We equip small makers of steel grating and are a young company, so the first machines must earn money at customers' works soon. We need a multi-head spot welding machine that joins loose bars into a panel.

1. Today's panel has 23 round bars, 9 mm thick, 1790 mm long and 20 mm apart. They lie across six flat strips of 609 x 20 x 5 mm, spaced 326 mm. Every crossing is welded.
2. Later panels have bars up to 2.5 m long, and strips up to 50 mm further out in steps of about 20 mm. Resetting by hand must be enough.
3. Six welding heads and two loading stations, one loaded by hand while the other's panel is welded. One panel every 3 minutes.
4. Each weld takes 16 kA and an electrode force of 3 kN. Nothing may suffer if the force rises to 3.5 kN.
5. Each station carries 150 kg. The finished panel must be raised at least 60 mm so that slings can go under it.
6. Floor space is 7 x 5.5 m with doors shut, height 2.6 m. Work lies 0.8 to 1.0 m above the floor.
7. Whole machine under 4 t. No piece over 1.5 t, the limit of the customers' trucks.
8. Site supplies: 380 V three-phase fused at 160 A, air at 6 bar that may rise to 7, cooling water at 3 bar.
9. The site provides the fence and a light curtain for each station. A tripped curtain stops that station only. Each station needs its own emergency stop.
10. An operator changes a worn upper electrode with hand tools in five minutes.
11. Twelve machines a year. The first two must weld at customers' works five months after go-ahead.
12. Building cost: 75,000 euros each.

The designer's answer:

**Getting two fixtures under six heads**

A panel has 23 x 6 = 138 welds. I allow 1.2 s for a head to press, weld, hold and lift. If all six heads press at 3.5 kN, the frame carries 21 kN, and I size it for that.

A C-frame would have to reach over half a fixture. At 0.6 m of throat, 21 kN makes 12.6 kN m, and the closed back leaves no way in for a second station. A portal is open on both sides, so one station goes in front and one behind. Side by side, two fixtures 3470 mm wide take 6.94 m, and the columns would no longer fit even along the floor's 7 m side.

The portal is 3610 mm clear between columns. The fixture's opening is 3390 mm, which leaves 445 mm for hands at each end of a 2.5 m bar. The top beam is a welded box 440 mm wide, with 220 mm webs and 9.53 mm floor and roof, I = 117 x 10^6 mm4. With 21 kN at mid-span it rises 21,000 x 3610³ / (48 x 210,000 x 117 x 10^6) = 0.84 mm in bending, with its ends taken as free to turn.

Both fixtures ride on the same two size 25 rails, right through the portal. The control therefore keeps the sum of the two travels under 2200 mm. That leaves 3460 - 2200 - 1180 = 80 mm between them.

A fixture's frame has its underside at 841 mm and the work at 915 mm, so fixed lower electrodes would block its way. I put them on a beam that lifts 125 mm. Lowered, their tops are at 790 mm, 51 mm under the frame. Two 160 mm cylinders lift the beam with 24.1 kN at 6 bar. Six heads at that pressure push 18.1 kN and the beam weighs about 2.8 kN, so it stays on its end stops. A booster keeps the lift air at 7 bar.

Lowering and raising takes 2.5 s, too long to repeat for every bar. So the head beam shifts along the feed, 30 mm each way to steel stops. I use 20 mm, which gives three bars per lift and eight lifts per panel. The lower electrodes are 80 mm long and stay under the tips throughout.

**Current for six tips**

One transformer would weld 138 spots in turn: 166 s, plus about 40 s of movement, and the 3 minutes are lost. Six firing together would draw 6 x 16 kA x 9 V = 864 kVA in each pulse, 1300 A at 380 V; two draw a third of that. At 16 kA for a tenth of the time, each of the two carries 5.1 kA rms, 46 kVA or about 69 A from 380 V, so they make about 140 A before losses. They also save four transformers and four inverters against the cost aim. Each feeds three heads, which press one after another, because heads pressing together would share the current.

The transformers stand inside the columns, close to the ends of two copper busbars of 100 x 20 mm. At the slots that let the heads move, 82 x 20 mm remain, or 3.1 A/mm² rms. Flexible shunts lead to the heads. Water-cooled cables bring the current back from the lower beam. Phenolic plates and sleeves keep it out of cylinders, guides and ball screws.

**Heads**

A 63 mm cylinder gives 1.87 kN at 6 bar, too little. An 80 mm one gives 3.02 kN, and 3.52 kN at 7 bar. I buy it with twin rods, so the tip can't turn and needs no separate guide. A servo press would control force better, but six of them don't fit the price.

The tip's 7 mm face carries 3500 / 38.5 = 91 MPa while hot. Plain copper would soften and mushroom, so tips, holders and lower electrodes are CuCr1Zr. The water-cooled blocks above stay plain copper. Tips screw in and have 14 mm spanner flats. A head touches the work 53 mm into its 80 mm stroke, which leaves 27 mm for wear.

The heads hang in slots under a 150 x 150 x 5 mm tube and move up to 72 mm outward. The lower holders follow in 18 mm steps.

**Moving and holding the panel**

A fixture weighs about 155 kg, so with its load the feed moves 305 kg. At 1 m/s² that needs about 0.4 kN with friction. The 1.5 kW servo gives 4.8 N m, and through 5:1 and a 32 mm lead about 4 kN. That is far more than the axis needs, and a smaller motor is a saving still open. At 3000 rpm the fixture makes 320 mm/s while the screw turns at 600 rpm. A 10 mm lead would need 1800 rpm for 300 mm/s, about twice what I estimate a 2.1 m screw bears before it whips. The 12 kN peak is half the screw's 23.7 kN rating. The peak torque of 72 N m stays under the gearbox's 105 and the coupling's 80.

The shift has a 750 W servo directly on a 5 mm lead: 2.4 N m gives 2.7 kN, for about 250 kg and the drag of shunts and hoses.

Under 150 kg a fixture's long tube sags about 1.5 mm, which would bend the feed screw. The nut therefore sits in a carrier that floats 4 mm up and down. Slotted rails hold a nest for each strip end, combs for the bars and a fence for the bars' ends. Toggle clamps press straps onto the bars. Two air lifters at each station raise the finished panel 77 mm.

**Making and assembling it**

At twelve a year, castings would bring patterns and waiting time. The frames are S235: laser-cut plate and sawn tube, welded, with the seats for rails and bearings milled afterwards. No special tooling is needed, which serves both the price and the first delivery, but the milling takes a machine that can hold the 4.9 m portal. Guides, screws, motors, cylinders, transformers and controls are bought.

The base goes down first. The portal hangs by two sleeves through its beam and takes twelve M16 bolts. Then come the lift cylinders, lower beam, head beam and shift drive, the transformers through the columns' outer windows, and the heads, built on a bench. The tables are levelled, tied to the columns and spliced at the weld line before the long rails go on. Fixtures, drives, piping and cabinet follow.

The portal's cables leave the cabinet in a tray to the left column and cross inside the top beam with the hoses. Six water circuits each have a flow meter with a low-flow switch. The air tanks lie on the roof, because standing they would use nearly all the height allowed.

**Against the brief**

The model that follows still lacks what the verdicts on force and on 150 kg call for. It can't be released until that is in it.

- Today's panel: met; the nests, combs and heads fit its sizes, with 610 x 20.5 mm between nests for each strip, 23 vees 20 mm apart and heads 326 mm apart.
- Later panels: met for room, heads, lower electrodes and nests. The opening is 3390 mm; heads move 72 mm outward, lower electrodes in 18 mm steps. The rails' slots are 60 mm apart and a nest's screws go into one or straddle two, so a nest has at most 15 mm to shift, of the 23 its own slot allows. On the inner side of their straps, toggle brackets would stop the second strip's nests after 33 of the 50 mm. So all of them stand on the outer side: they begin 630 mm from the middle and the nests end at 537, which leaves 93 mm. Resetting is to be tested.
- Six heads, two stations: met. Three minutes: I estimate 2 for the welding; that, and whether a panel's parts can be loaded by hand in 3, is to be tested.
- 16 kA: transformers chosen for it; the current reached and the weld quality are to be tested.
- Force: 3.02 kN at a full 6 bar. Losses in regulators and hoses leave no margin, so 3 kN is missed on a 6 bar supply. The booster must fill the heads' tank too, for up to 3.52 kN before losses; whether it delivers enough for heads and lift has to be worked out, and the force is to be tested. At 3.5 kN the tip carries 91 MPa, and the plain copper above its holder 3500 / 106 = 33 MPa, where even soft copper yields only at about 50: met there, the rest of the load path to be tested.
- 150 kg: met for the brackets' and tubes' strength, with the load spread over the panel. Each rail then carries 736 N; all of it on the middle bracket makes 736 x 275 / 1690 = 120 MPa there and 736 x 3430 / 4 / 23,100 = 27 MPa in the tube, against S235's 235. Brackets and tubes together sag about 3 mm, all of the rails' height setting. That leaves nothing for errors in the welded frame, so the brackets' slots must be longer, and the level is to be tested. Raising by 60 mm: met, 77 mm.
- Space: met, 6.03 x 4.97 m and 2.32 m high. Work height: met, 915 mm.
- Mass: 3.2 t estimated, the portal about 0.95 t; both to be weighed.
- Supply: about 146 A rms estimated, with pulses near 440 A that the fuses must ride through; to be tested. Air at 6 to 7 bar: missed at 6 bar for the heads, as said under force; the rest to be tested together with the electrode force. Water at 3 bar: to be tested; the left transformer's long circuit, through both inverters, should get about 7 l/min.
- Separate station stops and emergency stops: met by one safety relay per station and a button at each.
- Tip change in five minutes: to be tested, because the middle heads have to be reached from inside a table's frame. A tripped curtain leaves the other station running, so the mains isolator takes a padlock as the air valve does, and before anyone goes in the heads are raised and the lower beam and lifters lowered, because check valves keep air in all their cylinders, both supplies are locked off and the three air tanks behind that valve drained; the five minutes include that. The tanks' own drains are 2 m up on the roof, out of reach, so a cock on each gauge panel, 1.5 m up on the column's front, empties them: the left one the lifts' tank, the right one the heads' tank and the first, which a hose joins.
- Twelve a year and first delivery: no special tooling; dates to be tested with suppliers.
- Price: not costed; the parts and work have to be priced against the 75,000 euros before release. Two shared transformers, air cylinders and welded frames serve it.

Some weak spots remain. Only 2.3 mm of metal stands between the shift nut plate's bore and its screw holes, 3.7 mm in the feed nut's carrier and 5.5 mm in the feed's motor plate; whether these webs bear the screws' tightening and the drives' peak thrust and torque has to be worked out. The lifter decks' M10 screws clamp just 4.8 mm of plate, so they are set with thread locker. The milled rail strips and the lower beam's top plate get no stress relief and may move; it has to be added before they are milled. The table leg behind each feed drive has a wall of only 2.5 mm, which is to be load-tested at the feed's peak thrust.

design.py (build123d, millimetres) builds the pieces and their assembly, and ends with product, the parts list, where each made piece names the folder of its shop programs. Its other words: bodies: what moves as one, the first standing still; joins: how the copies of a body hold; joints: a tree, each at 0 in the pose drawn; stops: copies that meet at the end of a range; couples: gears, screws, belts and cables; cables: drawn only; order: each copy with the way it comes from, and how far; show: about six seconds of the product at work; yearly: how many are made in a year; spec: the ratings, loads, sizes and flows of such a product; drives: what moves each axis; tools: tool points with their payload. Part 1 of 5:

FILE: design.py
"""Six-head gantry resistance spot welder with two loading stations. X is the feed, Y runs along the beam, X = 0 is the weld line."""

import math
from collections import defaultdict
from contextlib import contextmanager

from build123d import *


T2, T3, T5, T6, T8, T10, T13, T16, T19 = 1.9, 3.04, 4.76, 6.35, 7.94, 9.53, 12.7, 15.88, 19.05  # stock sheet and plate
SHEET_R, ANGLE_R, SLOTTED_R, TOGGLE_R, PLATE_R, BRACKET_R = 2, 3, 6, 8, 12, 22  # inner radii of folds in 1.9, 3, 4.76, 6.35, 9.53 and 12.7 mm steel
EDGE_BREAK = 0.5  # is ground off the cut edges that hands and hoses meet, on pieces too large to tumble
PITCH = {3: 0.5, 4: 0.7, 5: 0.8, 6: 1, 8: 1.25, 10: 1.5, 12: 1.75, 16: 2, 24: 3, 13.16: 1.337, 16.66: 1.337, 26.44: 1.814}
CLEAR = {3: 3.4, 4: 4.5, 5: 5.5, 6: 6.6, 8: 9, 10: 11, 12: 13.5, 16: 17.5}
G14, G38, G34 = 13.16, 16.66, 26.44  # ISO 228 pipe threads G1/4, G3/8 and G3/4
UP, DOWN, FRONT, BACK, LEFT, RIGHT = (0, 0, 1), (0, 0, -1), (-1, 0, 0), (1, 0, 0), (0, 1, 0), (0, -1, 0)
SIDES = (1, -1)
LOW = (Align.CENTER, Align.CENTER, Align.MIN)


def grid(dx, dy, x=0, y=0):
    """The corners of a rectangle of holes; a pair if dx or dy is 0."""
    return [(x + i, y + j) for i in ((-dx / 2, dx / 2) if dx else (0,)) for j in ((-dy / 2, dy / 2) if dy else (0,))]


def row(count, pitch):
    return [(k - (count - 1) / 2) * pitch for k in range(count)]


# Base
BASE_L, BASE_D, BASE_TUBE = 4880, 490, (100, 150, 4)
BASE_GAP, BASE_TOP = BASE_D - 2 * BASE_TUBE[0], T19 + BASE_TUBE[1]
PAD, PAD_Y, ANCHOR = (770, 190), (400, 1860, 2365), 22
PAD_WINDOW = (0, 0, 280, 140, 15)
BASE_PORT = (-95, 85, 90, 80, 6)  # cable port in each end
SEAT, SEAT_Y = (550, 715), 2102
SEAT_BOLTS = [(x, y) for x in (-250, 250) for y in row(3, 325)]
SEAT_WINDOW = (0, 15, 410, 585, 30)

# Portal
PORTAL_Y, COLUMN_W, COLUMN_D, COLUMN_Z = 2430, 625, 450, BASE_TOP + 2 * T19
WALL, WEB, ROOF = T8, T6, T10
INNER_Y, COLUMN_Y, COLUMN_IN = PORTAL_Y - COLUMN_W, PORTAL_Y - COLUMN_W / 2, COLUMN_D - 2 * WALL
BEAM_Z, BEAM_H, BEAM_D, BEAM_Y, BEAM_LIP = 1770, 220, 440, 2450, 25
BEAM_IN, BEAM_TOP = BEAM_D - 2 * WEB, BEAM_Z + BEAM_H + ROOF
OUTER_WINDOW, BUS_WINDOW = (0, 1020, 280, 1270, 10), (-45, 1000, 190, 460, 10)
JUMPER_WINDOW = (125, 360, 130, 240, 20)
JUMPER_SILL = JUMPER_WINDOW[1] - JUMPER_WINDOW[3] / 2
RIB_Z, RIB_W, RIB_WINDOWS = (750, 1430), 435, [(0, 83, 300, 126, 15), (0, 292, 160, 200, 15)]
HOSE_BAR, HOSE_BAR_Z, HOSE_BAR_SCREWS = (25, 10, 340), (795, 1370), grid(310, 0)  # they come off to let the transformer out
LIFTING_HOLE, LIFTING_AT, LIFTING_WALL = 100, (1895, 122), 4
BEAM_RIB_Y, BEAM_END_Y = (450, 1335, 1810), 2380
DUCT, DUCT_Y = 130, 2300  # cable way through the beam
ROOF_HOLE, ROOF_HOLE_Y = 60, 1730
TRUNK_Z, TRUNK_WINDOW = 520, (150, 180, 30)  # cables from the cabinet pass into the left column
TRAY, TRAY_X, TRAY_Y, TRAY_Z = (150, 130), (-1690, -240), 2275, 470  # carries them there
TRAY_PATH = [(-(TRAY[0] - T2) / 2, TRAY[1]), (-(TRAY[0] - T2) / 2, T2 / 2), ((TRAY[0] - T2) / 2, T2 / 2), ((TRAY[0] - T2) / 2, TRAY[1])]
TRAY_FIX, TRAY_SCREWS, TRAY_REACH = 108, grid(40, 0), 55
TRAY_BRACKET_PATH, TRAY_BRACKET_SCREWS = [(T3 / 2, 90), (T3 / 2, T3 / 2), (45, T3 / 2)], grid(0, 28, 28)
BRACE, BRACE_REACH, BRACE_X = (60, 60, 4), 370, 165

# Profile rail, size 25 (ISO 12090 flanged block)
RAIL_W, RAIL_H, RAIL_WAIST, RAIL_PITCH, RAIL_SINK, GUIDE_H = 23, 22, 16.6, 60, 9, 36
BLOCK_HOLES, BLOCK_PITCH = (45, 57), 100
SHORT_RAIL, LONG_RAIL, RAIL_PAD = 400, 4800, (60, 16, 440)
SHORT_HOLES, LONG_HOLES = row(7, RAIL_PITCH), row(80, RAIL_PITCH)
GUIDE_PLATE = (200, 100)
SEAT_STOCK = 2  # is milled off every pad after welding
SHIM = T2  # chosen at fitting, to set the gap between seats that are milled after welding
GUIDE_SCREWS = [p for x in row(2, BLOCK_PITCH) for p in grid(*BLOCK_HOLES, x)]

# Head beam and its shift
HEAD_BEAM, HEAD_BEAM_L, HEAD_BEAM_Z = (150, 150, 5), 2920, 1450
HEAD_BEAM_TOP, HANGER_Y = HEAD_BEAM_Z + HEAD_BEAM[1], (-1335, -450, 450, 1335)
HANGER_H = BEAM_Z - RAIL_PAD[1] - GUIDE_H - SHIM - T13 - HEAD_BEAM_TOP
HEAD_RAIL_W, HEAD_SLOT = 230, 250
SHIFT, SHIFT_Z, SHIFT_LEAD, SHIFT_SHOULDER = 30, 1670, 5, 118  # travel each way
SHIFT_NUT_SCREWS = grid(47, 0) + grid(33.2, 33.2)  # DIN 69051-5: six on a 47 circle, at 0 and 45 degrees
SHIFT_UNIT_SCREWS, SHIFT_MOTOR_SCREWS = grid(44, 44), grid(63.6, 63.6)
YOKE, YOKE_X, YOKE_Y, YOKE_Z, STEM_L = (50, 50, 4), 175, 130, 1590, 340
STOP, STOP_Y, STOP_SCREWS = (60, 25, 70), 494, grid(36, 0)
STOP_X = GUIDE_PLATE[0] / 2 + SHIFT + STOP[0] / 2

# Welding heads
HEAD_Y = row(6, -326)
HEAD_SET, HEAD_STEP = 72, 18  # a head can be set so far to either side, the middle two only outward; its lower holder follows in steps
HEAD_PLATE, HEAD_CLAMPS, HEAD_FIXING, HEAD_SINK = (230, 100), grid(190, 64), grid(60, 64), 18.4
RAM, RAM_PLATE, RAM_STROKE, RAM_OUT, RAM_GAP = (110, 92, 250), (106, 88, 20), 80, 30, 5
RAM_PORTS, RAM_SCREWS, RAM_RODS = [(30, -35), (30, -215)], grid(80, 56), grid(44, 0)
INSULATOR = 5
RAM_TOP, RAM_FACE = HEAD_BEAM_Z - T13 - T16, RAM[2] + RAM_GAP + RAM_OUT + RAM_PLATE[2]
FLANGE_X, FLANGE_W, FLANGE_H, BOSS = (-55, 88), 80, 28, (24, 60, 36)
BLOCK_Z = RAM_TOP - RAM_FACE - INSULATOR - FLANGE_H
CAP_GAP, CAP_SCREWS, TAB_SCREWS = 0.5, grid(42, 0, 0, -18), grid(0, 32, 74)
HOLDER_D, HOLDER_L, HOLDER_NOSE = 25, 87, (19, 14)
HOLDER_SEAL, HOLDER_ROOM = (21, 1.5), (16, 12)
WATER_X, WATER_CROSS, WATER_DOWN = {RIGHT: -1.5, LEFT: 7.5}, 6.5, ((4.5, 0), (5, 5.9))  # the water goes in through the tube and comes back beside it
TIP_D, TIP_L, TIP_FACE, TIP_CONE = 16, 45, 7, 10
TIP_FLATS = (14, 20)  # for the spanner
TIP_SHANK, TIP_RELIEF, TIP_SEAL, TIP_BORE = 16, (9.6, 3.15), (12.4, 1.8), (7, 51)  # the O-ring lies in the thread's relief, beyond the lead-in
TIP_LEAD_IN = (13.2, 1.1)  # 20 degrees, as ISO 3601-2
TIP_SEAL_DEPTH = TIP_LEAD_IN[1] + TIP_RELIEF[1]
WATER_TUBE, WATER_SEAT = (5, 0.3, 126), (5.1, 9)
SLEEVE, SLEEVE_FLANGE = (11, 8.4, 27), (18, 3)
LINER, BOLT_SLEEVE, BOLT_SLEEVE_FLANGE = 3, (13, 10.4, 12), (22, 3)  # keep the weld current out of the guides and the ball screw
TIP_Z = BLOCK_Z - HOLDER_L - TIP_L

# Weld circuit
BUS_W, BUS_T, BUS_X, BUS_Z, BUS_Y = 100, 20, 160, 1110, (10, 1380)
BUS_JOINT, SHUNT_SCREWS = grid(50, 50), grid(32, 60)
BUS_SLOTS = [(max(y - HEAD_SET, HEAD_Y[2]) + SHUNT_SCREWS[0][0], y + HEAD_SET - SHUNT_SCREWS[0][0]) for y in HEAD_Y[:3]]
SHUNT_T, SHUNT_W, SHUNT_L, SHUNT_TOP = 10, 60, 96, 1265
SHUNT_PATH = [(56, -SHUNT_T / 2), (105, -SHUNT_T / 2), (105, 30)]  # the pressed end under the electrode block
SHUNT_CLAMP = (70, 100)
BUS_INSULATOR, BUS_HOLD, STEM_SCREWS = (190, 110, 20), grid(144, 56), grid(56, 60)
TONGUE_Y, LOW_TONGUE_Z, DROP_L = 1900, 910, 400
LINK_JOG, LINK_ANGLE, LINK_R, LINK_CRANK_Y = 130, 35, 50, 1440
TRANSFORMER, TRANSFORMER_Y, TRANSFORMER_FEET, TRANSFORMER_PORTS = (200, 270, 450), 2105, grid(226, 210), grid(100, 0, 0, -70)
JUMPER_D, LUG_BARREL, LUG_PORT, DROP_EARTH = 42, (46, 96, 44), 73, -70  # a water-cooled cable leads from the lower busbar to each drop bar
JUMPER_BEND = 4  # diameters; its loop hangs two such radii deep, which leaves the slack for the lower beam's stroke

# Lower beam
LOWER_L, LOWER_W, LOWER_Z, LOWER_TOP, LOWER_FLANGE = 2900, 150, 400, 647, 210
LOWER_H, LOWER_RIB_Y, HAND_HOLE = LOWER_TOP - T13 - LOWER_Z, (-660, 0, 660), (1190, 75, 130, 100, 8)
LOWER_BUS_Z = LOWER_TOP + LINER
LIFT, LIFT_Y, LIFT_BODY, LIFT_SCREWS = 125, 1270, (180, 216), grid(140, 140)
LIFT_ROD, LIFT_PISTON, ROD_THREAD = 233, (25, 65), (24, 25)  # a compact cylinder: 108 and the stroke to the rod's end, which is tapped
ROD_JOINT, ROD_COLLAR, ROD_FLOAT = (40, 35), (64, 9), 2  # the rod's end floats sideways between the beam and the rod plate
ROD_PLATE_SCREWS, ROD_PLATE_Z = grid(180, 60), LOWER_Z - T13 - T10 - T19
LIFT_SEAT_Z = LOWER_Z - T13 - ROD_JOINT[1] - LIFT_ROD - T19
DISTRIBUTOR, DISTRIBUTOR_SCREWS, DISTRIBUTOR_FOOT, DISTRIBUTOR_Z = (60, 60, 60), grid(84, 0), BASE_TOP - 10, (26, 46)  # halfway between the two cylinders
GUIDE_Z, GUIDE_RAIL_Z = 470, 510
ARM_L = INNER_Y - RAIL_PAD[1] - GUIDE_H - SHIM - T13 - LOWER_L / 2
LOWER_BUS_L, LOWER_BUS_SCREWS = 3160, [p for y in (-1150, -326, 326, 1150) for p in grid(64, 0, 0, y)]
LUG_Y = LOWER_BUS_L / 2 - 45
SEAT_L, SEAT_W, SEAT_FOOT, SEAT_STEP, SEAT_H, SEAT_WALL = 80, 96, 16, 50, 100, 16
ELECTRODE, SEAT_SCREWS, ELECTRODE_SCREWS, SEAT_WATER = (20, 70, 80), grid(56, 72), grid(50, 0, 0, 82), (8, 33)  # 5 clear of the slotted rail with the feed on its buffer
LOWER_TIP_Z = LOWER_BUS_Z + BUS_T + SEAT_STEP + ELECTRODE[1]

# Table
TUBE, TABLE_TOP, TABLE_Y, LOW_RAIL_Z, LEG_Z = (70, 70, 2.5), 770, 1715, 205, 110
TABLE_X, POST_X = (-2445, -445), -1220
TABLE_UNDER, TABLE_END = TABLE_TOP - TUBE[0], TABLE_X[0] - TUBE[0] / 2
STRIP, STRIP_L, STRIP_SHOULDER = (50, 15), 2400, 3  # the rail's seat and its datum shoulder are milled after welding
SPLICE, SPLICE_BOLTS = (260, 56), (55, 110)  # joins the two tables at the weld line
BOX_Y, BOX, BOX_SCREWS, BOX_BUTTONS = 420, (130, 70, 65), grid(150, 0), grid(60, 0)  # each loader's stop and start buttons
FOOT_PLATE, FOOT_D = 80, 100
TIE_Z, TIE_H, TIE_LEGS, TIE_BOLTS = TABLE_TOP - TUBE[0] / 2, 80, (325, 210), (295, 180)
TIE_PATH = [(-TIE_LEGS[0], T10 / 2), (-T10 / 2, T10 / 2), (-T10 / 2, TIE_LEGS[1])]
CRUSH_SLEEVE, CRUSH_HOLE = (16, 2.5), 16  # welded through a tube wherever a bolt would squeeze it

# Feed drive
FEED, FEED_HOME, FEED_LEAD, FEED_RATIO, SCREW_Z = 1935, 10, 32, 5, 812
SCREW_X, SCREW_L, NUT_X, NUT_SCREWS = -2500, 2108, -2450, grid(64, 37)
SHELF, SHELF_T, SHELF_Z, TAIL_SHELF = (260, 220), 18, SCREW_Z - 48, (60, 140)  # faced after welding
FIXED_X, FIXED_SCREWS, TAIL_X, TAIL_SCREWS = SCREW_X - 24, grid(22, 85), SCREW_X + SCREW_L + 17, grid(0, 85)
MOTOR_X, MOTOR_PLATE, MOTOR_FOOT = -2700, (180, 156), (80, 44)
MOTOR_FOOT_Y, MOTOR_FOOT_SCREWS = (MOTOR_PLATE[0] - MOTOR_FOOT[1]) / 2, grid(36, 0)
GEARBOX_L, ADAPTER_L, GEARBOX_SCREWS, SERVO_SCREWS = 75, 54, grid(70.7, 70.7), grid(92, 92)
NUT_PLATE, BUFFER_POST, BUFFER_Y, POST_HOLE, BUFFER_L = (220, -36, 120), (50, 20, 56), {1: 95, -1: 84}, 38, 20  # one buffer beside the float bushes, the other between the cheeks
NUT_FLOAT, FLOAT_AT, FLOAT_BUSH, FLOAT_FLANGE = 4, [(-64, 0), (64, 0), (0, 66)], (16, 10.4, T13 + 0.1), (28, 5)  # the nut rides up and down as the fixture sags
SWITCH_POST, SWITCH_OUT, SWITCH_GAP = (30, 20, 56), 18, 2  # the nut's bracket passes a switch's face some 5 mm before it meets a buffer
SWITCH_X, SWITCH_Y = (TABLE_X[0] - 11, TABLE_X[1] - 1), -NUT_PLATE[0] / 2 - SWITCH_GAP - SWITCH_OUT

# Fixture
FIXTURE_X, FIXTURE_L, FIXTURE_TUBE = -1730, 1180, (40, 100, 4)
FIXTURE_PAD, FIXTURE_BLOCK_X = (80, 20, 170), 500
FIXTURE_RIB, INSERT, INSERT_HOLE = (80, 5, 2400), (19.9, 16), 20
FIXTURE_Z = TABLE_TOP + STRIP[1] + GUIDE_H + FIXTURE_PAD[1]
FIXTURE_TOP = FIXTURE_Z + FIXTURE_TUBE[1]
CHEEK_L = FIXTURE_X - FIXTURE_L / 2 - T10 - NUT_X - T13 - T19
WORK_Z, SLOTTED, SLOTTED_X, SLOT, SLOT_DROP, SLOT_PITCH = LOWER_TIP_Z + LIFT, (50, 42, 2940), 300, (42, 9), 27, 60
SLOTTED_T = T5  # the toggle clamps' force passes from one leg of the channel to the other
SLOTTED_PATH = [(-(SLOTTED[0] - SLOTTED_T) / 2, -SLOTTED[1]), (-(SLOTTED[0] - SLOTTED_T) / 2, -SLOTTED_T / 2), ((SLOTTED[0] - SLOTTED_T) / 2, -SLOTTED_T / 2), ((SLOTTED[0] - SLOTTED_T) / 2, -SLOTTED[1])]
BRACKET_W, BRACKET_Y, BRACKET_DROP, BRACKET_BOLTS = 90, (-1320, 0, 1320), 45, grid(SLOT_PITCH, 0, 0, -SLOT_DROP)
BRACKET_TOP, BRACKET_SET = FIXTURE_TOP - WORK_Z + LINER + T13, 3  # the rails are set level with the raised electrodes, with the work on them
BRACKET_PATH = [(T13 / 2, -BRACKET_DROP), (T13 / 2, BRACKET_TOP - T13 / 2), (FIXTURE_L / 2 - SLOTTED_X, BRACKET_TOP - T13 / 2)]
BRACKET_SCREWS = grid(0, 44, (FIXTURE_L - FIXTURE_TUBE[0]) / 2 - SLOTTED_X)
BAR_D, BAR_X, CROSS_BAR, BAR_L = 9, row(23, 20), (609, 20, 5), 1790
WORK_H = CROSS_BAR[2] + BAR_D - 0.5
STRAP, STRAP_Y, GROOVE_D, GROOVE = (45, 20, 860), (-660, 660), 9.525, 3
STRAP_CHANNEL, STRAP_RUBBER = (480, 12, 9.5), (460, 11.8, 8)  # the rubber presses every bar, whatever its size and the strap's bow
NEST, NEST_POCKET, NEST_LEAD_IN, NEST_SLOT = (96, 10), (20.5, 5, -6), 4, (80, 7)  # takes a strip's end
SLOT_SCREWS, SLOT_Y = grid(28, 0, 0, -SLOT_DROP), row(48, SLOT_PITCH)
COMB_L, COMB_Z, COMB_MOUTH, COMB_FLANK = 2 * (SLOTTED_X - SLOTTED[0] - T6), -35, 18, 30  # under each strap
FENCE_Y, FENCE_H = 900, 20  # stops the long bars' ends
TOGGLE_X, TOGGLE_REACH, TOGGLE_Z, TOGGLE_PIVOT, TOGGLE_SCREWS = 45, 60, 7, 38, grid(32, 34)
TOGGLE_W, TOGGLE_BOLTS = 120, grid(90, 0, 0, -SLOT_DROP)
STRAP_PIN_X, STRAP_HOLE, STRAP_SLOT = 25, 10.5, 16  # a bullet-nosed pin on each bracket locates the strap
TOGGLE_OPEN, HOIST = 90, 1450
TOGGLE_PATH = [(T6 / 2, -BRACKET_DROP), (T6 / 2, TOGGLE_Z - T6 / 2), (78, TOGGLE_Z - T6 / 2)]

# Panel lifters
STAND_X, STAND_Y, STAND, STAND_TOP, STAND_TUBE = -1810, 605, (440, 720), 660, (60, 60, 2)
STAND_PLATE, LIFTER_X, LIFTER, LIFTER_SCREWS = (720, 900), 70, 250, grid(56.5, 56.5)
DECK_W, DECK_Y, DECK_RISE, DECK_BAR, DECK_BAR_Y = 420, (-380, 280), 37, (40, 40, 2), (-330, -110, 110, 255)
DECK_GAP, DECK_GAP_Y = 50, STRAP_Y[1] - STAND_Y  # the deck rises on both sides of the fixture's comb
BRIDGE_X, BRIDGE_NOTCH, BRIDGE_DEPTH, BRIDGE_SLOT = 100, 75, 110, (280, 16)
LIFTER_IDLE = WORK_Z - (STAND_TOP + DECK_RISE + T5 + DECK_BAR[1])  # until the deck meets the panel
LIFTER_ROD, LIFTER_RODS, BUSH, BUSH_FLANGE, BUSH_SCREWS = (25, 380), grid(0, 440), (35, 25.1, 60), (66, 7), grid(36, 36)

# Air and water
TANK_D, TANK_L, TANK_RISE, TANK_Y, TANK_FEET = 235, 530, 205, (2130, 1510, -2110), grid(300, 290)
TANK_SEAM = 75  # degrees from the top
TANK_PORTS, TANK_WAYS = [(x, 0) for x in (-110, -70, 0, 70)], (-1, 1, 1)  # the hoses leave toward the holes in the roof
FILTER_AT, FILTER_SCREWS = (2290, 165), grid(120, 0)
VALVE_AT, VALVE_SCREWS, COLUMN_VALVE_Z, VALVE_HOLE, VALVE_HOLE_Y = (750, 110), grid(150, 0), 1560, 50, 200
PANEL, PANEL_Y, PANEL_Z, PANEL_SCREWS, PANEL_WINDOW = (250, 255), 2290, 1552, grid(222, 227), (200, 204, 20)
GAUGES, REGULATORS = grid(125, 0, 0, 65), grid(125, 0, 0, -62)
REGULATOR_L, REGULATOR_PORTS = 60, grid(28, 0)
DRAIN_AT, DRAIN_L, DRAIN_TEE = (0, REGULATORS[0][1]), 30, (18, 14.5)  # a cock on each panel, fed by a tee at one regulator's inlet, empties the tanks
METER_Y, METER_Z, METER_COVER, METER_X, METER_PORTS = 2200, 667, (300, 45, 230), row(6, 46), 130
METER_PATH = [(-178, T2 / 2), (-149, T2 / 2), (-149, METER_COVER[1] - T2 / 2), (149, METER_COVER[1] - T2 / 2), (149, T2 / 2), (178, T2 / 2)]
METER_SCREWS, METER_STUD = grid(334, 200), (18, 14)
MANIFOLD_D, MANIFOLD_L, MANIFOLD_Y, MANIFOLD_Z, MANIFOLD_OUT = 60, 300, 2195, 368, 48
MANIFOLD_ROWS, MANIFOLD_SCREWS, MANIFOLD_PORTS = row(2, 66), grid(30, 30), row(6, 45)
MANIFOLD_PATH, MANIFOLD_FIX = [(T3 / 2, 82), (T3 / 2, T3 / 2), (36, T3 / 2)], grid(0, 100, 24)
MANIFOLD_BORE, MANIFOLD_THREAD, MANIFOLD_FLAT, PIPE_L, PLUG_L = 25, 18, 28, 290, 12
METER_WINDOW = (METER_Y - COLUMN_Y, METER_Z + METER_PORTS / 2 - 8, 270, 40, 15)
RETURN_WINDOW = (MANIFOLD_Y - COLUMN_Y, MANIFOLD_Z + MANIFOLD_ROWS[0], 260, 28, 10)
GUARDS = {  # rubber round the openings that hoses and cables pass: width, height, corner radius and wall
    "Roof grommet": (ROOF_HOLE, ROOF_HOLE, ROOF_HOLE / 2, ROOF),
    "Beam grommet": (VALVE_HOLE, VALVE_HOLE, VALVE_HOLE / 2, WEB),
    "Column grommet": (VALVE_HOLE, VALVE_HOLE, VALVE_HOLE / 2, WALL),
    "Duct trim": (DUCT, DUCT, DUCT / 2, T10),
    "Trunk trim": (*TRUNK_WINDOW, WALL),
    "Jumper trim": (*JUMPER_WINDOW[2:], WALL),
}
BUNDLE_TIES, BUNDLE_X, BUNDLE_PITCH = (1640, 1590, 1540), 266, 11

# Cabinet
CABINET, CABINET_AT = (776, 446, 880), (-1520, 2125, TABLE_TOP)
ARM, ARM_X, STRUT, STRUT_REACH = 600, 300, (40, 40, 3), 523
CABINET_BOLTS = [(x, y) for x in (-ARM_X, ARM_X) for y in (-150, 185)]
SIDE_PATH = [(-(CABINET[1] - T2) / 2, 25), (-(CABINET[1] - T2) / 2, T2 / 2), ((CABINET[1] - T2) / 2, T2 / 2), ((CABINET[1] - T2) / 2, 25)]
BACK_PATH, DOOR_PATH = ([(-w, -25), (-w, T2 / 2), (w, T2 / 2), (w, -25)] for w in ((CABINET[0] + T2) / 2, (CABINET[0] + T2) / 2 + 1))
BOSS_D, BOSS_L, MOUNTING, MOUNTING_T, MOUNTING_SCREWS = 20, 20, (700, 820), T5, grid(660, 780)
ISOLATOR_AT, FAN_AT, FAN_SCREWS = (105, 170), (0, 240), grid(105, 105)
VENT, VENT_AT, GRILLE = 110, (220, -290), (150, 20)  # filtered air is blown in high on one side and leaves low in the door's far corner
LAMP_AT, BOOSTER_AT, BOOSTER_SCREWS = (-345, -175), (260, -45), grid(84, 84)
ENTRY_AT, ENTRY_SCREWS, ENTRY_X = (36, 130), grid(408, 0), row(10, 36)
GLAND, GLAND_AT, MAINS_D = 50, (-225, 130), 38
SCREEN_AT, BUTTONS, LOCK_AT, HINGE_Z = (0, 220), grid(120, 0, 0, 40), (335, 0), 300
LOCK_TURN, HINGE_OUT, DOOR_SWING = 90, 8, 221.8  # the door swings back against its hinges
DOOR_GAP, GASKET, LINTEL = 3, (764, 866, 14, 4.5), 22
DOOR_TAB, DOOR_TAB_X, DOOR_LIFT = (20, 18, 3.5), 300, 1.5  # two tabs stop the door on the lintel and reach under it, so that it can't be lifted off its pins while shut
EARTH_BAR, EARTH_BAR_AT, EARTH_BAR_BOLTS, EARTH_WAYS = (25, 10, 200), (-352, 60), row(2, 170), row(4, 35)
DOOR_EARTH, COLUMN_EARTH = (-300, -380), (2260, 720)
SCREEN_SCREWS = grid(282, 224)
INVERTER_PORTS = [(0, 110), (0, 40)]  # water, G1/4
GEAR = {  # on the mounting plate: width, height, depth and the places
    "Weld inverter": (230, 330, 250, [(215, -190), (-35, -190)]),
    "Servo drive": (70, 170, 170, [(290, 140), (200, 140), (110, 140)]),
    "PLC": (200, 100, 80, [(-60, 140)]),
    "Power supply": (60, 125, 115, [(-215, 140)]),
    "Safety relay": (45, 100, 115, [(-295, 140), (-20, 338), (-85, 338)]),
    "Main breaker": (105, 165, 90, [(-255, -70)]),
    "Branch breaker": (54, 85, 70, [(-255, 310), (-312, 310)]),
    "Contactor": (105, 140, 130, [(-255, -285)]),
    "Terminal strip": (220, 50, 45, [(190, 330)]),
}


# Features that many pieces share
def facing(origin, way, x_dir=None):
    """A frame whose z points along way; on an upright face its y points up."""
    return Plane(origin, x_dir or (BACK if abs(way[2]) == 1 else Vector(UP).cross(Vector(way))), way).location


def block(x, y, z, mode=Mode.ADD):
    """A box between limits; a single number is a width about the origin."""
    spans = [v if isinstance(v, tuple) else (-v / 2, v / 2) for v in (x, y, z)]
    with Locations([tuple((a + b) / 2 for a, b in spans)]):
        Box(*(abs(b - a) for a, b in spans), mode=mode)


def rod(d, start, end, spots=((0, 0),), frame=Location(), mode=Mode.ADD):
    """Rounds along the frame's z."""
    with Locations([frame * Pos(x, y, min(start, end)) for x, y in spots]):
        Cylinder(d / 2, abs(end - start), align=LOW, mode=mode)


def bore(d, start, end, spots=((0, 0),), frame=Location()):
    rod(d, start, end, spots, frame, Mode.SUBTRACT)


def tap(m, depth, spots, frame):
    """Blind threads into the face that the frame lies on, drilled three pitches deeper."""
    bore(m, 0, -depth, spots, frame)
    bore(round(m - PITCH[m], 1), 0, -depth - 3 * PITCH[m], spots, frame)


def plate(outline, t, holes=(), windows=(), slots=()):
    """A flat piece on z = 0. outline: a size about the origin, or its corners; holes: (d, places); windows: (x, y, w, h, r); slots: (length, width, angle, places)."""
    with BuildPart() as flat:
        with BuildSketch():
            if isinstance(outline, list):
                Polygon(*outline, align=None)
            elif len(outline) == 3:
                RectangleRounded(*outline)
            else:
                Rectangle(*outline)
            for d, spots in holes:
                with Locations(spots):
                    Circle(d / 2, mode=Mode.SUBTRACT)
            for x, y, w, h, r in windows:
                with Locations((x, y)):
                    RectangleRounded(w, h, r, mode=Mode.SUBTRACT)
            for length, width, angle, spots in slots:
                with Locations(spots):
                    SlotOverall(length, width, rotation=angle, mode=Mode.SUBTRACT)
        extrude(amount=t, dir=UP)
    return flat.part


def corners(x0, x1, y0, y1):
    return [(x0, y0), (x1, y0), (x1, y1), (x0, y1)]


def tube(section, length, mitred=False):
    """Hollow section along z, with corners of twice its wall. Mitred at 45 degrees, its long side is +x."""
    w, h, wall = section
    with BuildPart() as cut:
        with BuildSketch():
            RectangleRounded(w, h, 2 * wall)
            RectangleRounded(w - 2 * wall, h - 2 * wall, wall, mode=Mode.SUBTRACT)
        extrude(amount=length / 2 + w * mitred, both=True)
        for end in SIDES if mitred else ():
            split(bisect_by=Plane((0, 0, end * length / 2), z_dir=(1, 0, -end)))
    return cut.part


def folded(path, t, radii, width):
    """Strip along y whose middle follows path in x and z; radii are the inner ones."""
    points = [Vector(*p) for p in path]
    runs = [(b - a).normalized() for a, b in zip(points, points[1:])]
    lefts = [Vector(-r.Y, r.X) for r in runs]
    shifts = [lefts[0], *((a + b) / (1 + a.dot(b)) for a, b in zip(lefts, lefts[1:])), lefts[-1]]
    radii = radii if isinstance(radii, tuple) else (radii,) * len(path)
    with BuildPart() as strip:
        with BuildSketch(Plane.XZ) as section:
            Polygon(*[p - s * t / 2 for p, s in zip(points, shifts)], *[p + s * t / 2 for p, s in zip(points, shifts)][::-1], align=None)
            for k, r in zip(range(1, len(points) - 1), radii):
                inward = shifts[k] * math.copysign(t / 2, runs[k - 1].cross(runs[k]).Z)
                fillet(section.vertices().sort_by_distance(points[k] + inward)[0], r)
                fillet(section.vertices().sort_by_distance(points[k] - inward)[0], r + t)
        extrude(amount=width / 2, both=True)
    return strip.part


def break_edges(edges):
    chamfer(edges, EDGE_BREAK)


def dressed(flat, sides=(UP, DOWN), windows=()):
    """A plate with its outline's edges broken on the sides named, and those of windows on both."""
    with BuildPart() as piece:
        add(flat)
        for side in sides:
            break_edges(piece.faces().sort_by(Axis((0, 0, 0), side))[-1].outer_wire().edges())
        for x, y, w, h, _ in windows:
            break_edges(piece.edges().filter_by(Plane.XY).filter_by_position(Axis.X, x - w / 2 - 1, x + w / 2 + 1).filter_by_position(Axis.Y, y - h / 2 - 1, y + h / 2 + 1))
    return piece.part


def dressed_channel(path, t, radius, length):
    """A folded channel or angle along y, with its blank's outline broken on both faces."""
    with BuildPart() as channel:
        add(folded(path, t, radius, length))
        ends = channel.edges().filter_by(Plane.XZ)
        tips = [edge for x, z in (path[0], path[-1]) for edge in channel.faces().sort_by_distance((x, 0, z))[0].edges()]
        break_edges([edge for edge in (*ends, *tips) if not (edge in ends and edge in tips)])
    return channel.part


def turned(profile):
    """A round piece about z from its half section, as (diameter, z)."""
    with BuildPart() as piece:
        with BuildSketch(Plane.XZ):
            Polygon(*[(d / 2, z) for d, z in profile], align=None)
        revolve(axis=Axis.Z)
    return piece.part


def prism(size, corner, start, end, mode=Mode.ADD):
    """A block along z with bevelled corners."""
    w, h = size[0] / 2, size[1] / 2
    outline = [(w, corner - h), (w, h - corner), (w - corner, h), (corner - w, h), (-w, h - corner), (-w, corner - h), (corner - w, -h), (w - corner, -h)]
    extrude(Pos(0, 0, min(start, end)) * Face(Wire.make_polygon(outline)), amount=abs(end - start), dir=UP, mode=mode)


def hexagon(flats, start, end, mode=Mode.ADD):
    r = flats / math.sqrt(3)
    outline = [(r * math.cos(k * math.pi / 3), r * math.sin(k * math.pi / 3), min(start, end)) for k in range(6)]
    extrude(Face(Wire.make_polygon(outline)), amount=abs(end - start), dir=UP, mode=mode)


# Made: base
def make_floor_pad():
    return dressed(plate((*PAD, 5), T19, [(ANCHOR, grid(PAD[0] - 90, 0))], [PAD_WINDOW]), [UP])


def make_base_tube():
    return tube(BASE_TUBE, BASE_L)


def make_base_tie():
    return tube(BASE_TUBE, BASE_GAP)


def make_base_end():
    return dressed(plate(corners(-BASE_D / 2, BASE_D / 2, 0, BASE_TUBE[1]), T6, windows=[BASE_PORT]), [UP], [BASE_PORT])


def make_column_seat():
    return dressed(plate((*SEAT, 5), T19, [(16, SEAT_BOLTS)], [SEAT_WINDOW]))


def make_cylinder_seat():
    return plate((BASE_GAP, LIFT_BODY[0] + 40), T19, [(12, LIFT_SCREWS)])


def make_distributor_seat():
    return plate((BASE_GAP, 70), T8, [(6, DISTRIBUTOR_SCREWS)])


# Columns; the y of their plates is the height above the floor
def make_column_foot():
    return dressed(plate((*SEAT, 5), T19, [(CLEAR[16], SEAT_BOLTS)], [SEAT_WINDOW]))


def column_face(holes, windows, bare=(), either_way=False):
    """bare: windows with no trim or panel on their edges; either_way: each of its faces is the outer one on one column."""
    with BuildPart() as piece:
        add(plate(corners(-COLUMN_W / 2, COLUMN_W / 2, COLUMN_Z, BEAM_Z), WALL, holes, [*windows, *bare]))
        uprights = piece.edges().group_by(SortBy.LENGTH)[-1]
        break_edges(uprights if either_way else uprights.group_by(Axis.Z)[-1])
    return dressed(piece.part, (), bare)


def tie_holes(outward):
    return grid(0, 40, outward * (TABLE_Y + TUBE[0] / 2 + TIE_BOLTS[1] - COLUMN_Y), TIE_Z)


def panel_holes(outward):
    return [(x + outward * (PANEL_Y - COLUMN_Y), y + PANEL_Z) for x, y in PANEL_SCREWS]


def make_left_column_front():
    tray = [(COLUMN_Y - TRAY_Y + TRAY[0] / 2 + x, TRAY_Z + TRAY_FIX + y) for x, y in TRAY_BRACKET_SCREWS]
    holes = [(8, tie_holes(-1)), (6, panel_holes(-1) + tray), (8, [(COLUMN_Y - COLUMN_EARTH[0], COLUMN_EARTH[1])])]
    return column_face(holes, [(COLUMN_Y - PANEL_Y, PANEL_Z, *PANEL_WINDOW), (COLUMN_Y - DUCT_Y, TRUNK_Z, *TRUNK_WINDOW)])


def make_right_column_front():
    cover = [(x + METER_Y - COLUMN_Y, y + METER_Z) for x, y in METER_SCREWS]
    manifolds = [(MANIFOLD_Y - COLUMN_Y + s * (MANIFOLD_L / 2 + x), y + MANIFOLD_Z) for s in SIDES for x, y in MANIFOLD_FIX]
    return column_face([(8, tie_holes(1)), (6, panel_holes(1) + cover + manifolds)], [(PANEL_Y - COLUMN_Y, PANEL_Z, *PANEL_WINDOW)], [METER_WINDOW, RETURN_WINDOW])


def make_column_back():
    return column_face([(8, tie_holes(1)), (6, [(x, COLUMN_VALVE_Z) for x, _ in VALVE_SCREWS]), (VALVE_HOLE, [(VALVE_HOLE_Y, COLUMN_VALVE_Z)])], [(DUCT_Y - COLUMN_Y, TRUNK_Z, *TRUNK_WINDOW)], either_way=True)


def make_column_outer_plate():
    holes = [(CLEAR[6], [(x, z) for z in HOSE_BAR_Z for x, _ in HOSE_BAR_SCREWS])]
    return dressed(plate(corners(-COLUMN_IN / 2, COLUMN_IN / 2, COLUMN_Z, BEAM_Z), WALL, holes, [OUTER_WINDOW]), (), [OUTER_WINDOW])


def make_column_inner_plate():
    return dressed(plate(corners(-COLUMN_IN / 2, COLUMN_IN / 2, COLUMN_Z, BEAM_Z), WALL, windows=[BUS_WINDOW, JUMPER_WINDOW]), (), [BUS_WINDOW])


def make_column_rib():  # the lower one is the transformer's shelf
    feet = [(x, y + TRANSFORMER_Y - INNER_Y - WALL) for x, y in TRANSFORMER_FEET]
    return plate(corners(-COLUMN_IN / 2, COLUMN_IN / 2, 0, RIB_W), T10, [(10, feet)], RIB_WINDOWS)


def flat_bar(size, holes=()):
    """Flat bar along z, wide in x and thick in y, with holes (d, places as x and z) through its thickness."""
    with BuildPart() as bar:
        Box(*size)
        for d, spots in holes:
            bore(d, -size[1], size[1], spots, facing((0, 0, 0), RIGHT))
    return bar.part


def make_hose_bar():
    return flat_bar(HOSE_BAR, [(6, [(0, x) for x, _ in HOSE_BAR_SCREWS])])


# Top beam: its plates are longer than the laser table, so they are halves, butt welded in the middle
def make_beam_floor():
    with BuildPart() as piece:
        add(plate(corners(-BEAM_IN / 2, BEAM_IN / 2, 0, BEAM_Y), T10, [(DUCT, [(0, DUCT_Y)]), (8, [(s * STOP_X + x, STOP_Y) for s in SIDES for x, _ in STOP_SCREWS])]))
        break_edges(piece.edges().filter_by(Axis.X).group_by(Axis.Y)[-1])  # the open end
    return piece.part


def beam_web(holes=()):
    with BuildPart() as piece:
        add(plate(corners(0, BEAM_Y, 0, BEAM_H), WEB, [(LIFTING_HOLE, [LIFTING_AT]), *holes]))
        break_edges(piece.edges().filter_by(Axis.Y).group_by(Axis.X)[-1])  # the open end
        break_edges(piece.edges().filter_by(GeomType.CIRCLE).group_by(SortBy.RADIUS)[-1])  # the lifting hole
    return piece.part


def make_left_beam_web():
    return beam_web([(6, [(FILTER_AT[0] + x, FILTER_AT[1]) for x, _ in FILTER_SCREWS])])


def make_right_beam_web():
    return beam_web()


def make_rear_beam_web():
    return beam_web([(6, [(VALVE_AT[0] + x, VALVE_AT[1]) for x, _ in VALVE_SCREWS]), (VALVE_HOLE, [(VALVE_AT[0] + VALVE_HOLE_Y, VALVE_AT[1])])])


def beam_roof(tanks):
    feet = [(x, y + at) for at in tanks for x, y in TANK_FEET]
    with BuildPart() as piece:
        add(plate(corners(-BEAM_D / 2 - BEAM_LIP, BEAM_D / 2 + BEAM_LIP, 0, BEAM_Y + 10), ROOF, [(10, feet), (ROOF_HOLE, [(0, ROOF_HOLE_Y)])]))
        sides = piece.edges().filter_by(Plane.XY).filter_by(GeomType.LINE)
        break_edges(sides.sort_by(Axis.Y)[2:])  # all but the butt weld's
    return piece.part


def make_left_beam_roof():
    return beam_roof(TANK_Y[:2])


def make_right_beam_roof():
    return beam_roof([-TANK_Y[2]])


def make_beam_rib():
    return plate((BEAM_IN, BEAM_H - T10), T6, windows=[(0, -25, 350, DUCT, 15)])


def make_beam_end():
    return plate((BEAM_IN, BEAM_H - T10), T6)


def pipe(d, wall, length):
    with BuildPart() as cut:
        rod(d, 0, length)
        bore(d - 2 * wall, 0, length)
    return cut.part


def make_lifting_sleeve():
    return pipe(LIFTING_HOLE + 2 * LIFTING_WALL, LIFTING_WALL, BEAM_IN)


def make_knee_brace():
    return tube(BRACE, BRACE_REACH * math.sqrt(2) - BRACE[0], mitred=True)


def make_rail_pad():
    return flat_bar(RAIL_PAD, [(6, [(0, z) for z in SHORT_HOLES])])


# The yoke behind the head beam carries the shift drive and the busbars' inner ends
def make_yoke_post():
    return tube(YOKE, BEAM_Z - YOKE_Z)


def make_yoke_bar():
    return tube(YOKE, 2 * YOKE_Y + YOKE[0])


def make_yoke_stem():
    return tube(YOKE, STEM_L)


def make_stem_plate():
    return plate([(-45, -60), (45, -60), (45, 130), (15, 180), (-15, 180), (-45, 130)], T13, [(CLEAR[8], STEM_SCREWS)])


def make_shift_bearing_plate():
    return plate((2 * YOKE_Y + 20, 110, 3), T13, [(40, [(0, 0)]), (6, SHIFT_UNIT_SCREWS)])


def make_shift_motor_plate():  # 80 mm servo flange: pilot 70, M5 on a 90 circle
    return plate((2 * YOKE_Y + 20, 110, 3), T13, [(70, [(0, 0)]), (5, SHIFT_MOTOR_SCREWS)])


def make_shift_stop():
    with BuildPart() as piece:
        block(*STOP[:2], (0, STOP[2]))
        bore(CLEAR[8], 0, STOP[2], STOP_SCREWS)
    return piece.part


# Head beam
def make_head_beam():
    return tube(HEAD_BEAM, HEAD_BEAM_L)


def make_head_beam_cap():
    return plate((HEAD_BEAM[0], HEAD_BEAM[1], 2 * HEAD_BEAM[2]), T6, [(8, [(0, -50)])])


def make_head_rail():  # the slots set the heads' spacing
    return dressed(plate((HEAD_RAIL_W, HEAD_BEAM_L + 2 * T6), T13, slots=[(HEAD_SLOT, CLEAR[10], 90, [(x, y) for x in (HEAD_CLAMPS[0][0], HEAD_CLAMPS[-1][0]) for y in HEAD_Y])]))


def make_hanger_web():
    outline = [(-63, 0), (63, 0), (63, 25), (95, HANGER_H - 25), (95, HANGER_H), (-95, HANGER_H), (-95, HANGER_H - 25), (-63, 25)]
    return plate(outline, T13, [(26, grid(80, 0, 0, 58))])


def make_hanger_gusset():
    return plate([(0, 0), (80, 0), (80, 10), (30, 45), (30, HANGER_H - 30), (42, HANGER_H - 12), (42, HANGER_H), (0, HANGER_H)], T10)


def make_guide_plate():
    return plate((*GUIDE_PLATE, 3), T13, [(CLEAR[8], GUIDE_SCREWS)])


def make_guide_shim():
    return plate((*GUIDE_PLATE, 3), SHIM, [(CLEAR[8], GUIDE_SCREWS)])


def make_shift_nut_plate():
    foot = HEAD_BEAM_TOP - SHIFT_Z
    return plate([(-75, foot), (75, foot), (75, foot + 15), (35, 38), (-35, 38), (-75, foot + 15)], T19, [(36.5, [(0, 0)]), (6, SHIFT_NUT_SCREWS)])


# Welding head
def make_head_plate():
    with BuildPart() as piece:
        add(plate((*HEAD_PLATE, 3), T16, [(10, HEAD_CLAMPS)]))
        with Locations([(x, y, T16) for x, y in HEAD_FIXING]):
            CounterSinkHole(CLEAR[8] / 2, HEAD_SINK / 2, counter_sink_angle=90)
    return piece.part


def make_head_insulator():
    return plate((*RAM_PLATE[:2], 4), INSULATOR, [(CLEAR[8], RAM_SCREWS)])


def flanged_sleeve(size, flange):
    """Its flange lies below z = 0."""
    d, hole, length = size
    return turned([(hole, -flange[1]), (flange[0], -flange[1]), (flange[0], 0), (d, 0), (d, length - 0.5), (d - 1, length), (hole, length)])


def make_insulating_sleeve():
    return flanged_sleeve(SLEEVE, SLEEVE_FLANGE)


def make_bolt_sleeve():
    return flanged_sleeve(BOLT_SLEEVE, BOLT_SLEEVE_FLANGE)


def make_electrode_block():
    with BuildPart() as piece:
        block(FLANGE_X, FLANGE_W, (0, FLANGE_H))
        block((0, BOSS[0]), BOSS[1], (-BOSS[2], 0))
        bore(HOLDER_D, -BOSS[2], 0)
        bore(SLEEVE[0] + 0.2, 0, FLANGE_H, RAM_SCREWS)
        tap(8, 18, TAB_SCREWS, facing((0, 0, 0), DOWN))
        tap(6, 14, CAP_SCREWS, facing((0, 0, 0), FRONT))
        for (way, x), (down, at) in zip(WATER_X.items(), WATER_DOWN):
            port = facing((x, way[1] * FLANGE_W / 2, FLANGE_H / 2), way)
            tap(G14, 11, [(0, 0)], port)
            bore(WATER_CROSS, 0, -3 - FLANGE_W / 2, frame=port)
            bore(down, 0, FLANGE_H / 2 + 5, [(at, 0)])
        bore(WATER_SEAT[0], 0, WATER_SEAT[1])
    return piece.part


def make_water_tube():
    return pipe(*WATER_TUBE)


def make_electrode_cap():
    with BuildPart() as piece:
        block((-BOSS[0] - CAP_GAP, -CAP_GAP), BOSS[1], (-BOSS[2], -1))
        bore(HOLDER_D, -BOSS[2], 0)
        bore(CLEAR[6], 0, BOSS[0] + CAP_GAP, CAP_SCREWS, facing((0, 0, 0), FRONT))
    return piece.part


def make_electrode_holder():
    with BuildPart() as piece:
        add(turned([(0, 0), (0, -HOLDER_L), (HOLDER_NOSE[0], -HOLDER_L), (HOLDER_D, HOLDER_NOSE[1] - HOLDER_L), (HOLDER_D, -0.5), (HOLDER_D - 1, 0)]))
        bore(10.2, 0, -HOLDER_L)
        bore(HOLDER_SEAL[0], 0, -HOLDER_SEAL[1])
        bore(HOLDER_ROOM[0], 0, -HOLDER_ROOM[1])
        bore(12, -HOLDER_L, TIP_SHANK + 4 - HOLDER_L)
        bore(TIP_SEAL[0], -HOLDER_L, TIP_SEAL_DEPTH - HOLDER_L)
        with Locations((0, 0, -HOLDER_L)):
            Cone(TIP_LEAD_IN[0] / 2, TIP_SEAL[0] / 2, TIP_LEAD_IN[1], align=LOW, mode=Mode.SUBTRACT)
    return piece.part


def make_electrode_tip():
    bottom = TIP_SHANK - TIP_BORE[1]
    with BuildPart() as piece:
        add(turned([(0, -TIP_L), (TIP_FACE, -TIP_L), (TIP_D, TIP_CONE - TIP_L), (TIP_D, 0), (12, 0), (12, TIP_LEAD_IN[1]), (TIP_RELIEF[0], TIP_LEAD_IN[1]),
                    (TIP_RELIEF[0], TIP_SEAL_DEPTH), (12, TIP_SEAL_DEPTH), (12, TIP_SHANK - 1), (10, TIP_SHANK), (TIP_BORE[0], TIP_SHANK), (TIP_BORE[0], bottom), (0, bottom)]))
        for s in SIDES:
            block(TIP_D, (s * TIP_FLATS[0] / 2, s * TIP_D), (-TIP_L, TIP_FLATS[1] - TIP_L), Mode.SUBTRACT)
    return piece.part

# Weld circuit
def make_busbar():  # z runs outward from the middle of the portal
    with BuildPart() as piece:
        block(BUS_W, BUS_T, BUS_Y)
        bore(12, -BUS_T, BUS_T, [(x, y + BUS_Y[1] - BUS_W / 2) for x, y in BUS_JOINT], facing((0, 0, 0), RIGHT))
        bore(10, -BUS_T, BUS_T, [(z, y) for y, z in BUS_HOLD if y > 0], facing((0, 0, 0), RIGHT))
        with BuildSketch(Plane.XZ):
            for start, end in BUS_SLOTS:
                with Locations([(x, (start + end) / 2) for _, x in SHUNT_SCREWS[:2]]):
                    SlotCenterToCenter(end - start, CLEAR[8], rotation=90)
        extrude(amount=BUS_T, both=True, mode=Mode.SUBTRACT)
    return piece.part


LINK_PATH = [(BUS_Y[1] - BUS_W - LINK_CRANK_Y, 0), (0, 0), (LINK_JOG / math.tan(math.radians(LINK_ANGLE)), -LINK_JOG), (TONGUE_Y + BUS_W / 2 - LINK_CRANK_Y, -LINK_JOG)]


def make_bus_link():
    with BuildPart() as piece:
        add(folded(LINK_PATH, BUS_T, LINK_R, BUS_W))
        bore(CLEAR[12], -BUS_T, BUS_T, BUS_JOINT, Pos(LINK_PATH[0][0] + BUS_W / 2, 0, 0))
        bore(12, -BUS_T, BUS_T, BUS_JOINT, Pos(LINK_PATH[-1][0] - BUS_W / 2, 0, -LINK_JOG))
    return piece.part


def make_drop_bar():
    return flat_bar((BUS_W, BUS_T, DROP_L), [(12, [(x, z + (DROP_L - BUS_W) / 2) for x, z in BUS_JOINT] + grid(0, 40, 0, 45 - DROP_L / 2)), (8, [(0, DROP_EARTH)])])


def make_bus_insulator():
    return plate((*BUS_INSULATOR[:2], 4), BUS_INSULATOR[2], [(CLEAR[10], BUS_HOLD), (8, STEM_SCREWS)])


def waterway(length, at):
    """Drilled through along x, with a G1/4 thread at each end."""
    bore(11.8, -length, length, [at], facing((0, 0, 0), BACK))
    for end in SIDES:
        bore(G14, end * length / 2, end * (length / 2 - 11), [at], facing((0, 0, 0), BACK))


def make_shunt_clamp():  # cools the shunt and the busbar
    with BuildPart() as piece:
        block(*SHUNT_CLAMP, (0, BUS_T))
        bore(CLEAR[8], 0, BUS_T, SHUNT_SCREWS)
        waterway(SHUNT_CLAMP[0], (0, BUS_T / 2))
    return piece.part


def make_shunt_nut_plate():
    return plate((*SHUNT_CLAMP, 3), T13, [(8, SHUNT_SCREWS)])


# Lower beam
def make_lower_flange():
    return dressed(plate((LOWER_FLANGE, LOWER_L), T13, [(CLEAR[10], [(x, y + s * LIFT_Y) for s in SIDES for x, y in ROD_PLATE_SCREWS])]))


def make_lower_web():
    hand_holes = [(s * HAND_HOLE[0], *HAND_HOLE[1:]) for s in SIDES]
    return dressed(plate(corners(-LOWER_L / 2, LOWER_L / 2, 0, LOWER_H), T5, windows=hand_holes), (), hand_holes)


def make_lower_rib():
    return plate(corners(T5 - LOWER_W / 2, LOWER_W / 2 - T5, 0, LOWER_H), T10)


def make_lower_top_plate():
    return dressed(plate((LOWER_W, LOWER_L), T13, [(10, LOWER_BUS_SCREWS)]), [UP])


def make_guide_arm():
    return plate([(0, -65), (ARM_L, -65), (ARM_L, 65), (0, 160)], T13)


def make_rod_plate():
    return plate((LOWER_FLANGE, 100, 3), T19, [(ROD_JOINT[0] + 2 * ROD_FLOAT, [(0, 0)]), (10, ROD_PLATE_SCREWS)])


def make_rod_spacer():
    return plate((LOWER_FLANGE, 100, 3), T10, [(ROD_COLLAR[0] + 2 * ROD_FLOAT, [(0, 0)]), (CLEAR[10], ROD_PLATE_SCREWS)])


def make_bus_liner():  # one under each half of the lower busbar
    return plate((BUS_W + 10, LOWER_L / 2, 4), LINER, [(CLEAR[10], [(x, y - LOWER_L / 4) for x, y in LOWER_BUS_SCREWS if y > 0])])


def make_lower_busbar():  # insulated from the beam; its side of the circuit is earthed at one point, on the left drop bar
    settings = [at + k for at in HEAD_Y for k in range(-HEAD_SET, HEAD_SET + 1, HEAD_STEP) if abs(at + k) >= HEAD_Y[2]]
    seats = sorted({(x, y + at) for at in settings for x, y in SEAT_SCREWS})
    lugs = [p for s in SIDES for p in grid(40, 0, 0, s * LUG_Y)]
    return flat_bar((BUS_W, BUS_T, LOWER_BUS_L), [(8, seats), (BOLT_SLEEVE[0] + 0.5, LOWER_BUS_SCREWS), (12, lugs)])


def make_lower_holder():
    half = ELECTRODE[0] / 2
    with BuildPart() as piece:
        block(SEAT_L, SEAT_W, (0, SEAT_FOOT))
        block(SEAT_L, (-half, half + SEAT_WALL), (0, SEAT_STEP))
        block(SEAT_L, (half, half + SEAT_WALL), (0, SEAT_H))
        bore(CLEAR[8], 0, SEAT_FOOT, SEAT_SCREWS)
        bore(8, -half, -half - SEAT_WALL, ELECTRODE_SCREWS, facing((0, 0, 0), RIGHT))
        waterway(SEAT_L, SEAT_WATER)
    return piece.part


def make_lower_electrode():
    with BuildPart() as piece:
        block(ELECTRODE[2], ELECTRODE[0], (SEAT_STEP, SEAT_STEP + ELECTRODE[1]))
        bore(CLEAR[8], -ELECTRODE[0], ELECTRODE[0], ELECTRODE_SCREWS, facing((0, 0, 0), RIGHT))
    return piece.part


def make_electrode_clamp():
    return plate([(-39, 28), (39, 28), (39, 106), (8, 106), (8, 88), (-8, 88), (-8, 106), (-39, 106)], T10, [(CLEAR[8], ELECTRODE_SCREWS)])


# Table
def make_leg():
    return tube(TUBE, TABLE_UNDER - LEG_Z)


def make_foot_plate():
    return plate((FOOT_PLATE, FOOT_PLATE, 4), T16, [(16, [(0, 0)])])


def make_side_tube():  # reaches the weld line, where it meets the other table's
    with BuildPart() as piece:
        add(tube(TUBE, -TABLE_END))
        spots = grid(40, 0, 0, -TABLE_END / 2 - COLUMN_D / 2 - TIE_BOLTS[0]) + [(0, -TABLE_END / 2 - x) for x in SPLICE_BOLTS]
        bore(CRUSH_HOLE, -TUBE[0], TUBE[0], spots, facing((0, 0, 0), BACK))
    return piece.part


def make_crush_sleeve():
    return pipe(*CRUSH_SLEEVE, TUBE[0])


def make_tube_cap():
    return plate((TUBE[0], TUBE[1], 2 * TUBE[2]), T3, [(4, [(0, -25)])])


def make_top_cross_tube():
    return tube(TUBE, 2 * TABLE_Y - TUBE[0])


def make_long_tube():
    return tube(TUBE, TABLE_X[1] - TABLE_X[0] - TUBE[0])


def make_short_cross_tube():
    return tube(TUBE, TABLE_Y - TUBE[0])


def make_table_post():
    return tube(TUBE, TABLE_UNDER - LOW_RAIL_Z - TUBE[0] / 2)


def make_rail_strip():
    with BuildPart() as piece:
        add(flat_bar((*STRIP, STRIP_L), [(6, [(0, x + STRIP_L / 2) for x in LONG_HOLES if x < 0])]))
        block((RAIL_W / 2, STRIP[0] / 2), (STRIP[1] / 2, STRIP[1] / 2 + STRIP_SHOULDER), STRIP_L)
    return piece.part


SPLICE_HOLES = [(s * x, 0) for s in SIDES for x in SPLICE_BOLTS]


def make_table_splice():
    return plate((*SPLICE, 4), T10, [(CLEAR[10], SPLICE_HOLES)])


def make_box_plate():
    return plate((BOX[0] + 40, 50, 3), T8, [(5, BOX_SCREWS)])


def make_drive_shelf():
    middle = TABLE_END - SHELF[0] / 2
    feet = [(x + MOTOR_X + MOTOR_FOOT[0] / 2 - middle, s * (MOTOR_FOOT_Y - 5)) for s in SIDES for x, _ in MOTOR_FOOT_SCREWS]
    return plate(SHELF, SHELF_T, [(10, [(x + FIXED_X - middle, y) for x, y in FIXED_SCREWS] + feet)])


def make_shelf_gusset():
    return plate([(0, 0), (-230, 0), (-230, -15), (-15, -200), (0, -200)], T13)


def make_tail_shelf():
    return plate(TAIL_SHELF, SHELF_T, [(10, [(TAIL_X - TABLE_X[1] - (TUBE[0] + TAIL_SHELF[0]) / 2, y) for _, y in TAIL_SCREWS])])


def make_buffer_post():
    with BuildPart() as piece:
        add(flat_bar(BUFFER_POST))
        tap(8, 18, [(0, POST_HOLE - BUFFER_POST[2] / 2)], facing((BUFFER_POST[0] / 2, 0, 0), BACK))
    return piece.part


def make_switch_post():
    return flat_bar(SWITCH_POST, [(12, [(0, POST_HOLE - SWITCH_POST[2] / 2)])])


def make_table_tie():
    with BuildPart() as piece:
        add(dressed_channel(TIE_PATH, T10, PLATE_R, TIE_H))
        bore(CLEAR[10], 0, T10, grid(0, 40, -TIE_BOLTS[0]))
        bore(CLEAR[8], 0, -T10, grid(40, 0, 0, TIE_BOLTS[1]), facing((0, 0, 0), BACK))
    return piece.part


def make_tie_gusset():
    return plate([(-16, 0), (0, 16), (0, 140), (-12, 140), (-240, 12), (-240, 0)], T10)


def make_motor_plate():  # gearbox flange: pilot 80, M8 on a 100 circle
    low = SHELF_Z - SCREW_Z
    return plate(corners(-MOTOR_PLATE[0] / 2, MOTOR_PLATE[0] / 2, low, low + MOTOR_PLATE[1]), T16, [(80, [(0, 0)]), (CLEAR[8], GEARBOX_SCREWS)])


def make_motor_foot():
    return plate(MOTOR_FOOT, T13, [(CLEAR[10], [(x, -5) for x, _ in MOTOR_FOOT_SCREWS])])


def make_motor_cheek():
    return plate([(0, 0), (MOTOR_FOOT[0], 0), (MOTOR_FOOT[0], 12), (12, 130), (0, 130)], T6)


# Fixture
def make_fixture_long_tube():
    with BuildPart() as piece:
        add(tube(FIXTURE_TUBE, 2 * TABLE_Y, mitred=True))
        bore(INSERT_HOLE, FIXTURE_TUBE[1] / 2, FIXTURE_TUBE[1] / 2 - FIXTURE_TUBE[2], [(0, y + at) for at in BRACKET_Y for _, y in BRACKET_SCREWS], facing((0, 0, 0), LEFT))
    return piece.part


def make_tapped_insert():  # welded in flush, and dressed
    d, length = INSERT
    return turned([(10, 0), (d, 0), (d, length - 0.5), (d - 1, length), (10, length)])


def make_fixture_rib():  # stiffens the tube that the nut pushes
    return flat_bar(FIXTURE_RIB)


def make_fixture_end_tube():
    return tube(FIXTURE_TUBE, FIXTURE_L - FIXTURE_TUBE[0], mitred=True)


def make_fixture_pad():
    return flat_bar(FIXTURE_PAD, [(CLEAR[8], grid(*BLOCK_HOLES[::-1]))])


def make_nut_back_plate():
    return plate((NUT_PLATE[0] + 30, FIXTURE_TUBE[1] - 16, 3), T10)


def make_nut_cheek():
    return plate([(0, NUT_PLATE[1] + 4), (12, NUT_PLATE[1] + 4), (CHEEK_L, 39), (CHEEK_L, NUT_PLATE[2] - 5), (0, NUT_PLATE[2] - 5)], T10)
